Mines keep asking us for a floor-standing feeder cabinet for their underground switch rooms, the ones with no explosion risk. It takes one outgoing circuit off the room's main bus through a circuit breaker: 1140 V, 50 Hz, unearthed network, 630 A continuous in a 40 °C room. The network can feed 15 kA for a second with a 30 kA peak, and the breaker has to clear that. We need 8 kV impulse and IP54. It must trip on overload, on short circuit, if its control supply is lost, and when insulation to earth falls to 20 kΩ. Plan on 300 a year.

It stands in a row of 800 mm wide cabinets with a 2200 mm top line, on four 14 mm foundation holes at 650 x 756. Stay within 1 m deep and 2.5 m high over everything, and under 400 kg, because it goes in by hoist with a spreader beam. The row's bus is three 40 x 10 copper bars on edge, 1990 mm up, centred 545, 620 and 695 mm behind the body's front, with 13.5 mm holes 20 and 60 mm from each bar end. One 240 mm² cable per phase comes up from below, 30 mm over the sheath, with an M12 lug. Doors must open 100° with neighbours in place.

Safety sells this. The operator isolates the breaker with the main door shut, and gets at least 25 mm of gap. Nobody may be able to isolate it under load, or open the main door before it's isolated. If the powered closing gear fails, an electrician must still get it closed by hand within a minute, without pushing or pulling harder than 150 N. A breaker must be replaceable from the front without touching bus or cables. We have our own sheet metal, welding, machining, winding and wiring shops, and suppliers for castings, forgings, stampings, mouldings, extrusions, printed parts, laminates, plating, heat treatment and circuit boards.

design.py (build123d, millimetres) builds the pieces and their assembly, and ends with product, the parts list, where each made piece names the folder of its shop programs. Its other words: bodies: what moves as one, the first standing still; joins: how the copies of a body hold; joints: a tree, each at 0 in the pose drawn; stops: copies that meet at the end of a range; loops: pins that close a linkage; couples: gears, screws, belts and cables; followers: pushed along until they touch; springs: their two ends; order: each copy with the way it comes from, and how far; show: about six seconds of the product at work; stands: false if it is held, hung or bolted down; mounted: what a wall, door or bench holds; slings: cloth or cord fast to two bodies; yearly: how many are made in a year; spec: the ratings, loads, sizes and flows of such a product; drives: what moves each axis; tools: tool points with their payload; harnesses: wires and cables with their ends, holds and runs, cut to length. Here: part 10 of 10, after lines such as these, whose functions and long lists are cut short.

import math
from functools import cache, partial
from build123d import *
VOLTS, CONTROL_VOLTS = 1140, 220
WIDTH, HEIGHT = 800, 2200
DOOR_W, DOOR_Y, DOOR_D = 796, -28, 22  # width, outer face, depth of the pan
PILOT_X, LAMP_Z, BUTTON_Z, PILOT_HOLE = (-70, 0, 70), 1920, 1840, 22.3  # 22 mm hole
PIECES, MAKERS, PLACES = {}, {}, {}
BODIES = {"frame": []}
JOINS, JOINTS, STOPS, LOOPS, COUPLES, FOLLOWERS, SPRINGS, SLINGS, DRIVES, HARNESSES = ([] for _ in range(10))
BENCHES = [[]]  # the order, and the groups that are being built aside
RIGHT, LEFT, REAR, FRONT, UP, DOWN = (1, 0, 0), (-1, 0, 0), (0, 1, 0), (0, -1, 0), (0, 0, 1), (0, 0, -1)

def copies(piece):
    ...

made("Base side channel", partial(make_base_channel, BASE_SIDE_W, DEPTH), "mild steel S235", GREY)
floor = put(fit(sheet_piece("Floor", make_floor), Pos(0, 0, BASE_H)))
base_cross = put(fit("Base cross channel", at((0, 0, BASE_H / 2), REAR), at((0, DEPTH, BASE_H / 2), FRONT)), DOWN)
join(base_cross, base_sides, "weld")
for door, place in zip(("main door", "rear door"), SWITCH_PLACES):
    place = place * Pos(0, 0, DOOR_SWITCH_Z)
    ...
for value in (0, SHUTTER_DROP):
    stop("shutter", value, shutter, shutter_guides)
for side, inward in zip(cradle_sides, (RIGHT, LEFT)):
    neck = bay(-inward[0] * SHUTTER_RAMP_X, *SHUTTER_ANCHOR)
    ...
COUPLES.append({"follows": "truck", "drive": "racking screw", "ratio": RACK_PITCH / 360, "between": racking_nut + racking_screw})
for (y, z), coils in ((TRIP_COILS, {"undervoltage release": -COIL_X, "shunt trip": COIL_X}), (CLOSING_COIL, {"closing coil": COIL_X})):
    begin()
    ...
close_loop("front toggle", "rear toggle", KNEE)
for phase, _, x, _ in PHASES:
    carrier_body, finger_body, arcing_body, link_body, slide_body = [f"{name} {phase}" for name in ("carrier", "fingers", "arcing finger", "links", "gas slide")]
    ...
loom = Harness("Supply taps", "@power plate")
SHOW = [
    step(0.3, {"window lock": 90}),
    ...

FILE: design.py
product = {
    "name": "Mine feeder cabinet 1140 V 630 A",
    "yearly": 300,
    "pieces": PIECES,
    "bodies": BODIES,
    "joins": JOINS,
    "joints": JOINTS,
    "stops": STOPS,
    "loops": LOOPS,
    "couples": COUPLES,
    "followers": FOLLOWERS,
    "springs": SPRINGS,
    "slings": SLINGS,
    "drives": DRIVES,
    "order": BENCHES[0],
    "harnesses": HARNESSES,
    "stands": False,
    "mounted": base_cross,
    "show": SHOW,
    "spec": {
        "size": [WIDTH, None, 2233],  # over the lifting eyes
        "grams": 320000,
        "volts": VOLTS,
        "amps": 630,
        "hz": 50,
        "ka": 15,
        "bil_kv": 8,
        "watts_lost": 250,
        "cooling": "AN",
        "ip": "IP54",
        "mates": [
            ["Middle bus bar-1", "bar end 40"],
            ["Outgoing bar-1", "bar end 40"],
            ["Stab-1", "bar end 40"],
            ["Outgoing bar-2", "bar 40x10"],
            ["Metering transformer-1", "CT window 40"],
            ["Cable lug-1", "lug M12"],
            ["Gland plate-1", "gland hole M50"],
            ["Control door-1", "22 mm hole", [PILOT_X[0], DOOR_Y, LAMP_Z], list(FRONT)],
            ["DIN rail 350-1", "DIN rail"],
            ["Control breaker-1", "DIN foot"],
            ["Transformer core-1", "EI core 150"],
        ],
        "loads": [  # the peak of a short circuit on the middle bars, and a lift by two of the eyes
            {"on": "Middle bus bar-1", "newtons": 900, "way": list(REAR)},
            {"on": "Outgoing bar-2", "newtons": 660, "way": list(RIGHT)},
            {"on": "Eye bolt-1", "newtons": 1700, "way": list(UP)},
        ],
        "swap": {"pull": list(FRONT), "grip": "Pull grip-1", "release": "racking screw", "live": False, "tools": True},
    },
}

if __name__ == "__main__":
    assembly = Compound(children=[
        *copies("Floor"),  # Floor
        *copies("Base cross channel"),  # Base cross channel
        *copies("Base side channel"),  # Base side channel
        *copies("Weld stud M6x16"),  # Weld stud M6x16
        *copies("Weld stud M10x25"),  # Weld stud M10x25
        *copies("Switch bracket"),  # Switch bracket
        *copies("Side wall left"),  # Side wall left
        *copies("Upright"),  # Upright
        *copies("Lifting block"),  # Lifting block
        *copies("Clinch stud M6x15"),  # Clinch stud M6x15
        *copies("Side wall right"),  # Side wall right
        *copies("Compartment wall"),  # Compartment wall
        *copies("Weld stud M8x25"),  # Weld stud M8x25
        *copies("Bay partition"),  # Bay partition
        *copies("Sill"),  # Sill
        *copies("Mid rail"),  # Mid rail
        *copies("Front lintel"),  # Front lintel
        *copies("Rear lintel"),  # Rear lintel
        *copies("Roof"),  # Roof
        *copies("Roof collar"),  # Roof collar
        *copies("Hinge frame half"),  # Hinge frame half
        *copies("Eye bolt"),  # Eye bolt
        *copies("Bus cover seal"),  # Bus cover seal
        *copies("Bus cover"),  # Bus cover
        *copies("Flange nut M6"),  # Flange nut M6
        *copies("Nut M6"),  # Nut M6
        *copies("Nut M10"),  # Nut M10
        *copies("Earth lug M10"),  # Earth lug M10
        *copies("Door switch plunger"),  # Door switch plunger
        *copies("Door switch body"),  # Door switch body
        *copies("Pan screw M4x40"),  # Pan screw M4x40
        *copies("Nut M4"),  # Nut M4
        *copies("Gland plate seal"),  # Gland plate seal
        *copies("Gland plate"),  # Gland plate
        *copies("Cable gland"),  # Cable gland
        *copies("Gland nut"),  # Gland nut
        *copies("Site gland M32"),  # Site gland M32
        *copies("Gland nut M32"),  # Gland nut M32
        *copies("Site gland M25"),  # Site gland M25
        *copies("Gland nut M25"),  # Gland nut M25
        *copies("Snap bushing"),  # Snap bushing
        *copies("Depth rail"),  # Depth rail
        *copies("Flange bolt M8x16"),  # Flange bolt M8x16
        *copies("Flange nut M8"),  # Flange nut M8
        *copies("Cross rail"),  # Cross rail
        *copies("Earth bar"),  # Earth bar
        *copies("Flange bolt M8x20"),  # Flange bolt M8x20
        *copies("Ring terminal"),  # Ring terminal
        *copies("Earth lug M8"),  # Earth lug M8
        *copies("Loom bracket"),  # Loom bracket
        *copies("Cradle floor"),  # Cradle floor
        *copies("Lock strip"),  # Lock strip
        *copies("Position cam"),  # Position cam
        *copies("Rear beam"),  # Rear beam
        *copies("Cradle side left"),  # Cradle side left
        *copies("Bearer"),  # Bearer
        *copies("Guide bar"),  # Guide bar
        *copies("Guide block"),  # Guide block
        *copies("Cradle side right"),  # Cradle side right
        *copies("Top beam"),  # Top beam
        *copies("Dowel pin 8x50"),  # Dowel pin 8x50
        *copies("Dowel pin 4x12"),  # Dowel pin 4x12
        *copies("Necked pin 4x10"),  # Necked pin 4x10
        *copies("Earth leaf"),  # Earth leaf
        *copies("Secondary socket"),  # Secondary socket
        *copies("Flange bolt M5x16"),  # Flange bolt M5x16
        *copies("Cradle wall"),  # Cradle wall
        *copies("Stab"),  # Stab
        *copies("Jaw"),  # Jaw
        *copies("Jaw spring"),  # Jaw spring
        *copies("Flange bolt M5x45"),  # Flange bolt M5x45
        *copies("Jaw nut"),  # Jaw nut
        *copies("Cap screw M5x20"),  # Cap screw M5x20
        *copies("Standoff M5x45"),  # Standoff M5x45
        *copies("Jaw hood"),  # Jaw hood
        *copies("Jaw mask"),  # Jaw mask
        *copies("Shutter"),  # Shutter
        *copies("Shutter ramp left"),  # Shutter ramp left
        *copies("Pan screw M4x12"),  # Pan screw M4x12
        *copies("Shutter ramp right"),  # Shutter ramp right
        *copies("Shim ring 7"),  # Shim ring 7
        *copies("Shoulder screw"),  # Shoulder screw
        *copies("Thin nut M5"),  # Thin nut M5
        *copies("Pan screw M5x12"),  # Pan screw M5x12
        *copies("Flange bolt M8x25"),  # Flange bolt M8x25
        *copies("Necked pin 4x16"),  # Necked pin 4x16
        *copies("Shutter spring"),  # Shutter spring
        *copies("Flange bolt M10x25"),  # Flange bolt M10x25
        *copies("Flange nut M10"),  # Flange nut M10
        *copies("Bar post"),  # Bar post
        *copies("Flange bolt M10x16"),  # Flange bolt M10x16
        *copies("Ring transformer"),  # Ring transformer
        *copies("Tie mount"),  # Tie mount
        *copies("Outgoing bar"),  # Outgoing bar
        *copies("Flange bolt M6x12"),  # Flange bolt M6x12
        *copies("Metering transformer"),  # Metering transformer
        *copies("Set screw M5x12"),  # Set screw M5x12
        *copies("Outgoing sleeve yellow"),  # Outgoing sleeve yellow
        *copies("Outgoing sleeve green"),  # Outgoing sleeve green
        *copies("Outgoing sleeve red"),  # Outgoing sleeve red
        *copies("Conical washer"),  # Conical washer
        *copies("Bar bolt"),  # Bar bolt
        *copies("Nut M12"),  # Nut M12
        *copies("Dropper A"),  # Dropper A
        *copies("Dropper sleeve yellow"),  # Dropper sleeve yellow
        *copies("Dropper B"),  # Dropper B
        *copies("Dropper sleeve green"),  # Dropper sleeve green
        *copies("Dropper C"),  # Dropper C
        *copies("Dropper sleeve red"),  # Dropper sleeve red
        *copies("Bus comb"),  # Bus comb
        *copies("Outer bus bar"),  # Outer bus bar
        *copies("Bus sleeve yellow"),  # Bus sleeve yellow
        *copies("Middle bus bar"),  # Middle bus bar
        *copies("Bus sleeve green"),  # Bus sleeve green
        *copies("Bus sleeve red"),  # Bus sleeve red
        *copies("Spacer 10x10"),  # Spacer 10x10
        *copies("Flange bolt M10x100"),  # Flange bolt M10x100
        *copies("Cable cleat"),  # Cable cleat
        *copies("Site cable"),  # Site cable
        *copies("Cable lug"),  # Cable lug
        *copies("Flange bolt M8x65"),  # Flange bolt M8x65
        *copies("Power plate"),  # Power plate
        *copies("Fuse bridge"),  # Fuse bridge
        *copies("Tapping screw 4.2x9.5"),  # Tapping screw 4.2x9.5
        *copies("DIN rail 250"),  # DIN rail 250
        *copies("End stop"),  # End stop
        *copies("Set screw M3x16"),  # Set screw M3x16
        *copies("Control isolator"),  # Control isolator
        *copies("Fuse holder"),  # Fuse holder
        *copies("Isolator knob"),  # Isolator knob
        *copies("DIN rail 100"),  # DIN rail 100
        *copies("Terminal"),  # Terminal
        *copies("Clinch pillar"),  # Clinch pillar
        *copies("Coupling board"),  # Coupling board
        *copies("Pan screw M4x10"),  # Pan screw M4x10
        *copies("Spacer 6x30"),  # Spacer 6x30
        *copies("Transformer core"),  # Transformer core
        *copies("Transformer bobbin"),  # Transformer bobbin
        *copies("Transformer primary"),  # Transformer primary
        *copies("Transformer barrier"),  # Transformer barrier
        *copies("Transformer secondary"),  # Transformer secondary
        *copies("Transformer yoke"),  # Transformer yoke
        *copies("Cap screw M6x100"),  # Cap screw M6x100
        *copies("Spacer 6x20"),  # Spacer 6x20
        *copies("Reactor core"),  # Reactor core
        *copies("Reactor bobbin"),  # Reactor bobbin
        *copies("Reactor winding"),  # Reactor winding
        *copies("Reactor wrap"),  # Reactor wrap
        *copies("Reactor yoke"),  # Reactor yoke
        *copies("Cap screw M6x60"),  # Cap screw M6x60
        *copies("Standoff M6x130"),  # Standoff M6x130
        *copies("Shelf"),  # Shelf
        *copies("Control plate"),  # Control plate
        *copies("Control breaker"),  # Control breaker
        *copies("Control relay"),  # Control relay
        *copies("DIN rail 350"),  # DIN rail 350
        *copies("Earth terminal"),  # Earth terminal
        *copies("Shorting bridge"),  # Shorting bridge
        *copies("Duct"),  # Duct
        *copies("Duct lid"),  # Duct lid
        *copies("Leakage case"),  # Leakage case
        *copies("Leakage board"),  # Leakage board
        *copies("Tapping screw 2.9x9.5"),  # Tapping screw 2.9x9.5
        *copies("Leakage lid"),  # Leakage lid
        *copies("Test button"),  # Test button
        *copies("Reset button"),  # Reset button
        *copies("Switch nut"),  # Switch nut
        *copies("Front guard"),  # Front guard
        *copies("Flange bolt M8x30"),  # Flange bolt M8x30
        *copies("Spacer 8x4"),  # Spacer 8x4
        *copies("Bus guard"),  # Bus guard
        *copies("Cable guard"),  # Cable guard
        *copies("Deck"),  # Deck
        *copies("Deck rib left"),  # Deck rib left
        *copies("Deck rib right"),  # Deck rib right
        *copies("Crank tube"),  # Crank tube
        *copies("Lock guide"),  # Lock guide
        *copies("Bush"),  # Bush
        *copies("Shim ring 20"),  # Shim ring 20
        *copies("Thrust collar"),  # Thrust collar
        *copies("Racking screw"),  # Racking screw
        *copies("Dowel pin 6x24"),  # Dowel pin 6x24
        *copies("Racking nut"),  # Racking nut
        *copies("Slotted pin 4x20"),  # Slotted pin 4x20
        *copies("Mechanism plate left"),  # Mechanism plate left
        *copies("Clinch nut M6"),  # Clinch nut M6
        *copies("Dowel pin 8x12"),  # Dowel pin 8x12
        *copies("Necked pin 4x25"),  # Necked pin 4x25
        *copies("Stop rod"),  # Stop rod
        *copies("Latch rod"),  # Latch rod
        *copies("Handle rod"),  # Handle rod
        *copies("Trip bar"),  # Trip bar
        *copies("State drum"),  # State drum
        *copies("Insert M5"),  # Insert M5
        *copies("Flag link"),  # Flag link
        *copies("Cam shaft"),  # Cam shaft
        *copies("Key"),  # Key
        *copies("Closing cam"),  # Closing cam
        *copies("Prop arm"),  # Prop arm
        *copies("Dowel pin 8x14"),  # Dowel pin 8x14
        *copies("Pole shaft"),  # Pole shaft
        *copies("Middle crank"),  # Middle crank
        *copies("Dowel pin 8x32"),  # Dowel pin 8x32
        *copies("Trip latch"),  # Trip latch
        *copies("Toggle link"),  # Toggle link
        *copies("Dowel pin 8x16"),  # Dowel pin 8x16
        *copies("Roller"),  # Roller
        *copies("Dowel pin 8x24"),  # Dowel pin 8x24
        *copies("Latch spring"),  # Latch spring
        *copies("Trip shaft"),  # Trip shaft
        *copies("Trip paddle"),  # Trip paddle
        *copies("Closing prop"),  # Closing prop
        *copies("Necked pin 4x30"),  # Necked pin 4x30
        *copies("Flag cam"),  # Flag cam
        *copies("Shaft spacer 15"),  # Shaft spacer 15
        *copies("Blocking lever"),  # Blocking lever
        *copies("Shaft spacer 7.5"),  # Shaft spacer 7.5
        *copies("Coil bracket"),  # Coil bracket
        *copies("Holding solenoid"),  # Holding solenoid
        *copies("Holding plunger"),  # Holding plunger
        *copies("Coil nut"),  # Coil nut
        *copies("Pushing solenoid"),  # Pushing solenoid
        *copies("Pushing plunger"),  # Pushing plunger
        *copies("Mechanism plate right"),  # Mechanism plate right
        *copies("Charge flag"),  # Charge flag
        *copies("Holding pawl"),  # Holding pawl
        *copies("Necked pin 4x20"),  # Necked pin 4x20
        *copies("Blocking spring"),  # Blocking spring
        *copies("Retaining clip 12"),  # Retaining clip 12
        *copies("Retaining clip 8"),  # Retaining clip 8
        *copies("Handle stay"),  # Handle stay
        *copies("Trip spring"),  # Trip spring
        *copies("Return spring"),  # Return spring
        *copies("Spring crank"),  # Spring crank
        *copies("Crank pin"),  # Crank pin
        *copies("Limit switch body"),  # Limit switch body
        *copies("Limit switch plunger"),  # Limit switch plunger
        *copies("Pan screw M3x14"),  # Pan screw M3x14
        *copies("Ratchet"),  # Ratchet
        *copies("Rocker"),  # Rocker
        *copies("Motor pawl"),  # Motor pawl
        *copies("Pawl spring"),  # Pawl spring
        *copies("Rocker hub"),  # Rocker hub
        *copies("Handle"),  # Handle
        *copies("Handle grip"),  # Handle grip
        *copies("Dowel pin 4x24"),  # Dowel pin 4x24
        *copies("Pawl"),  # Pawl
        *copies("Handle spring"),  # Handle spring
        *copies("Switch cam"),  # Switch cam
        *copies("Auxiliary switch body"),  # Auxiliary switch body
        *copies("Auxiliary switch plunger"),  # Auxiliary switch plunger
        *copies("Pan screw M4x35"),  # Pan screw M4x35
        *copies("Outer crank"),  # Outer crank
        *copies("Opening pin"),  # Opening pin
        *copies("Lock bar"),  # Lock bar
        *copies("Necked pin 4x35"),  # Necked pin 4x35
        *copies("Dowel pin 4x32"),  # Dowel pin 4x32
        *copies("Standoff M5x25"),  # Standoff M5x25
        *copies("Flange bolt M5x12"),  # Flange bolt M5x12
        *copies("Pointer"),  # Pointer
        *copies("Pointer spring"),  # Pointer spring
        *copies("Pole shell left"),  # Pole shell left
        *copies("Dowel pin 10x80"),  # Dowel pin 10x80
        *copies("Buffer"),  # Buffer
        *copies("Contact finger"),  # Contact finger
        *copies("Finger tip"),  # Finger tip
        *copies("Arcing finger"),  # Arcing finger
        *copies("Arcing tip"),  # Arcing tip
        *copies("Braid"),  # Braid
        *copies("Contact spring"),  # Contact spring
        *copies("Contact carrier"),  # Contact carrier
        *copies("Grooved pin 6x55"),  # Grooved pin 6x55
        *copies("Link filler"),  # Link filler
        *copies("Pole link"),  # Pole link
        *copies("Grooved pin 8x16"),  # Grooved pin 8x16
        *copies("Gas slide"),  # Gas slide
        *copies("Lower terminal"),  # Lower terminal
        *copies("Pole sensor"),  # Pole sensor
        *copies("Upper terminal"),  # Upper terminal
        *copies("Fixed tip"),  # Fixed tip
        *copies("Arcing block"),  # Arcing block
        *copies("Fixed arcing tip"),  # Fixed arcing tip
        *copies("Arc runner"),  # Arc runner
        *copies("Flange bolt M5x25"),  # Flange bolt M5x25
        *copies("Front runner"),  # Front runner
        *copies("Splitter"),  # Splitter
        *copies("Chute cheek"),  # Chute cheek
        *copies("Chute baffle"),  # Chute baffle
        *copies("Arc filter"),  # Arc filter
        *copies("Chute lid"),  # Chute lid
        *copies("Pole shell right"),  # Pole shell right
        *copies("Side plate left"),  # Side plate left
        *copies("Cover post"),  # Cover post
        *copies("Steady bush"),  # Steady bush
        *copies("Shutter pin"),  # Shutter pin
        *copies("Truck stud"),  # Truck stud
        *copies("Earth strip"),  # Earth strip
        *copies("Flange bolt M6x16"),  # Flange bolt M6x16
        *copies("Side plate right"),  # Side plate right
        *copies("Dowel pin 8x28"),  # Dowel pin 8x28
        *copies("Motor case"),  # Motor case
        *copies("Motor crank"),  # Motor crank
        *copies("Tie rod"),  # Tie rod
        *copies("Anchor rod"),  # Anchor rod
        *copies("Retaining clip 9"),  # Retaining clip 9
        *copies("Closing spring"),  # Closing spring
        *copies("Opening spring"),  # Opening spring
        *copies("Top plate"),  # Top plate
        *copies("Clinch nut M5"),  # Clinch nut M5
        *copies("Grommet"),  # Grommet
        *copies("Secondary plug"),  # Secondary plug
        *copies("Controller case"),  # Controller case
        *copies("Display"),  # Display
        *copies("Keypad"),  # Keypad
        *copies("Light pipe"),  # Light pipe
        *copies("Controller board"),  # Controller board
        *copies("Controller bracket"),  # Controller bracket
        *copies("Pan screw M3x8"),  # Pan screw M3x8
        *copies("Controller lid"),  # Controller lid
        *copies("Breaker cover"),  # Breaker cover
        *copies("Breaker label"),  # Breaker label
        *copies("Button spring"),  # Button spring
        *copies("Off button"),  # Off button
        *copies("Retaining clip 6"),  # Retaining clip 6
        *copies("On button"),  # On button
        *copies("Crank arm"),  # Crank arm
        *copies("Crank grip"),  # Crank grip
        *copies("Slotted pin 4x10"),  # Slotted pin 4x10
        *copies("Crank shank"),  # Crank shank
        *copies("Crank ring"),  # Crank ring
        *copies("Crossbar"),  # Crossbar
        *copies("Nut peg"),  # Nut peg
        *copies("Runner"),  # Runner
        *copies("Pull grip"),  # Pull grip
        *copies("Cap screw M8x10"),  # Cap screw M8x10
        *copies("Runner latch sleeve"),  # Runner latch sleeve
        *copies("Runner latch pin"),  # Runner latch pin
        *copies("Rear door"),  # Rear door
        *copies("Hinge door half"),  # Hinge door half
        *copies("Door stiffener"),  # Door stiffener
        *copies("Rear door gasket"),  # Rear door gasket
        *copies("Mine mark plate"),  # Mine mark plate
        *copies("Rear rating plate"),  # Rear rating plate
        *copies("Rear warning plate"),  # Rear warning plate
        *copies("Plate rivet"),  # Plate rivet
        *copies("Oval lock housing"),  # Oval lock housing
        *copies("Lock nut"),  # Lock nut
        *copies("Oval lock plug"),  # Oval lock plug
        *copies("Main door"),  # Main door
        *copies("Window surround"),  # Window surround
        *copies("Hook tab"),  # Hook tab
        *copies("Main door gasket"),  # Main door gasket
        *copies("Warning plate"),  # Warning plate
        *copies("Rating plate"),  # Rating plate
        *copies("Clinch nut M4"),  # Clinch nut M4
        *copies("Window gasket"),  # Window gasket
        *copies("Door hook"),  # Door hook
        *copies("Window door"),  # Window door
        *copies("Weld stud M4x16"),  # Weld stud M4x16
        *copies("Spacer 4x6"),  # Spacer 4x6
        *copies("Pane seal"),  # Pane seal
        *copies("Pane"),  # Pane
        *copies("Pane frame"),  # Pane frame
        *copies("Round lock housing"),  # Round lock housing
        *copies("Round lock plug"),  # Round lock plug
        *copies("Window hinge moving leaf"),  # Window hinge moving leaf
        *copies("Window hinge fixed leaf"),  # Window hinge fixed leaf
        *copies("Countersunk screw M4x12"),  # Countersunk screw M4x12
        *copies("Control door"),  # Control door
        *copies("Control door gasket"),  # Control door gasket
        *copies("Legend tag"),  # Legend tag
        *copies("Green lamp body"),  # Green lamp body
        *copies("Green lamp lens"),  # Green lamp lens
        *copies("Yellow lamp body"),  # Yellow lamp body
        *copies("Yellow lamp lens"),  # Yellow lamp lens
        *copies("Red lamp body"),  # Red lamp body
        *copies("Red lamp lens"),  # Red lamp lens
        *copies("Open button head"),  # Open button head
        *copies("Open button cap"),  # Open button cap
        *copies("Selector head"),  # Selector head
        *copies("Selector cap"),  # Selector cap
        *copies("Close button head"),  # Close button head
        *copies("Close button cap"),  # Close button cap
        *copies("Pilot nut"),  # Pilot nut
        *copies("Open button contacts"),  # Open button contacts
        *copies("Selector contacts"),  # Selector contacts
        *copies("Close button contacts"),  # Close button contacts
        *copies("Header"),  # Header
        *copies("Header strap"),  # Header strap
    ])
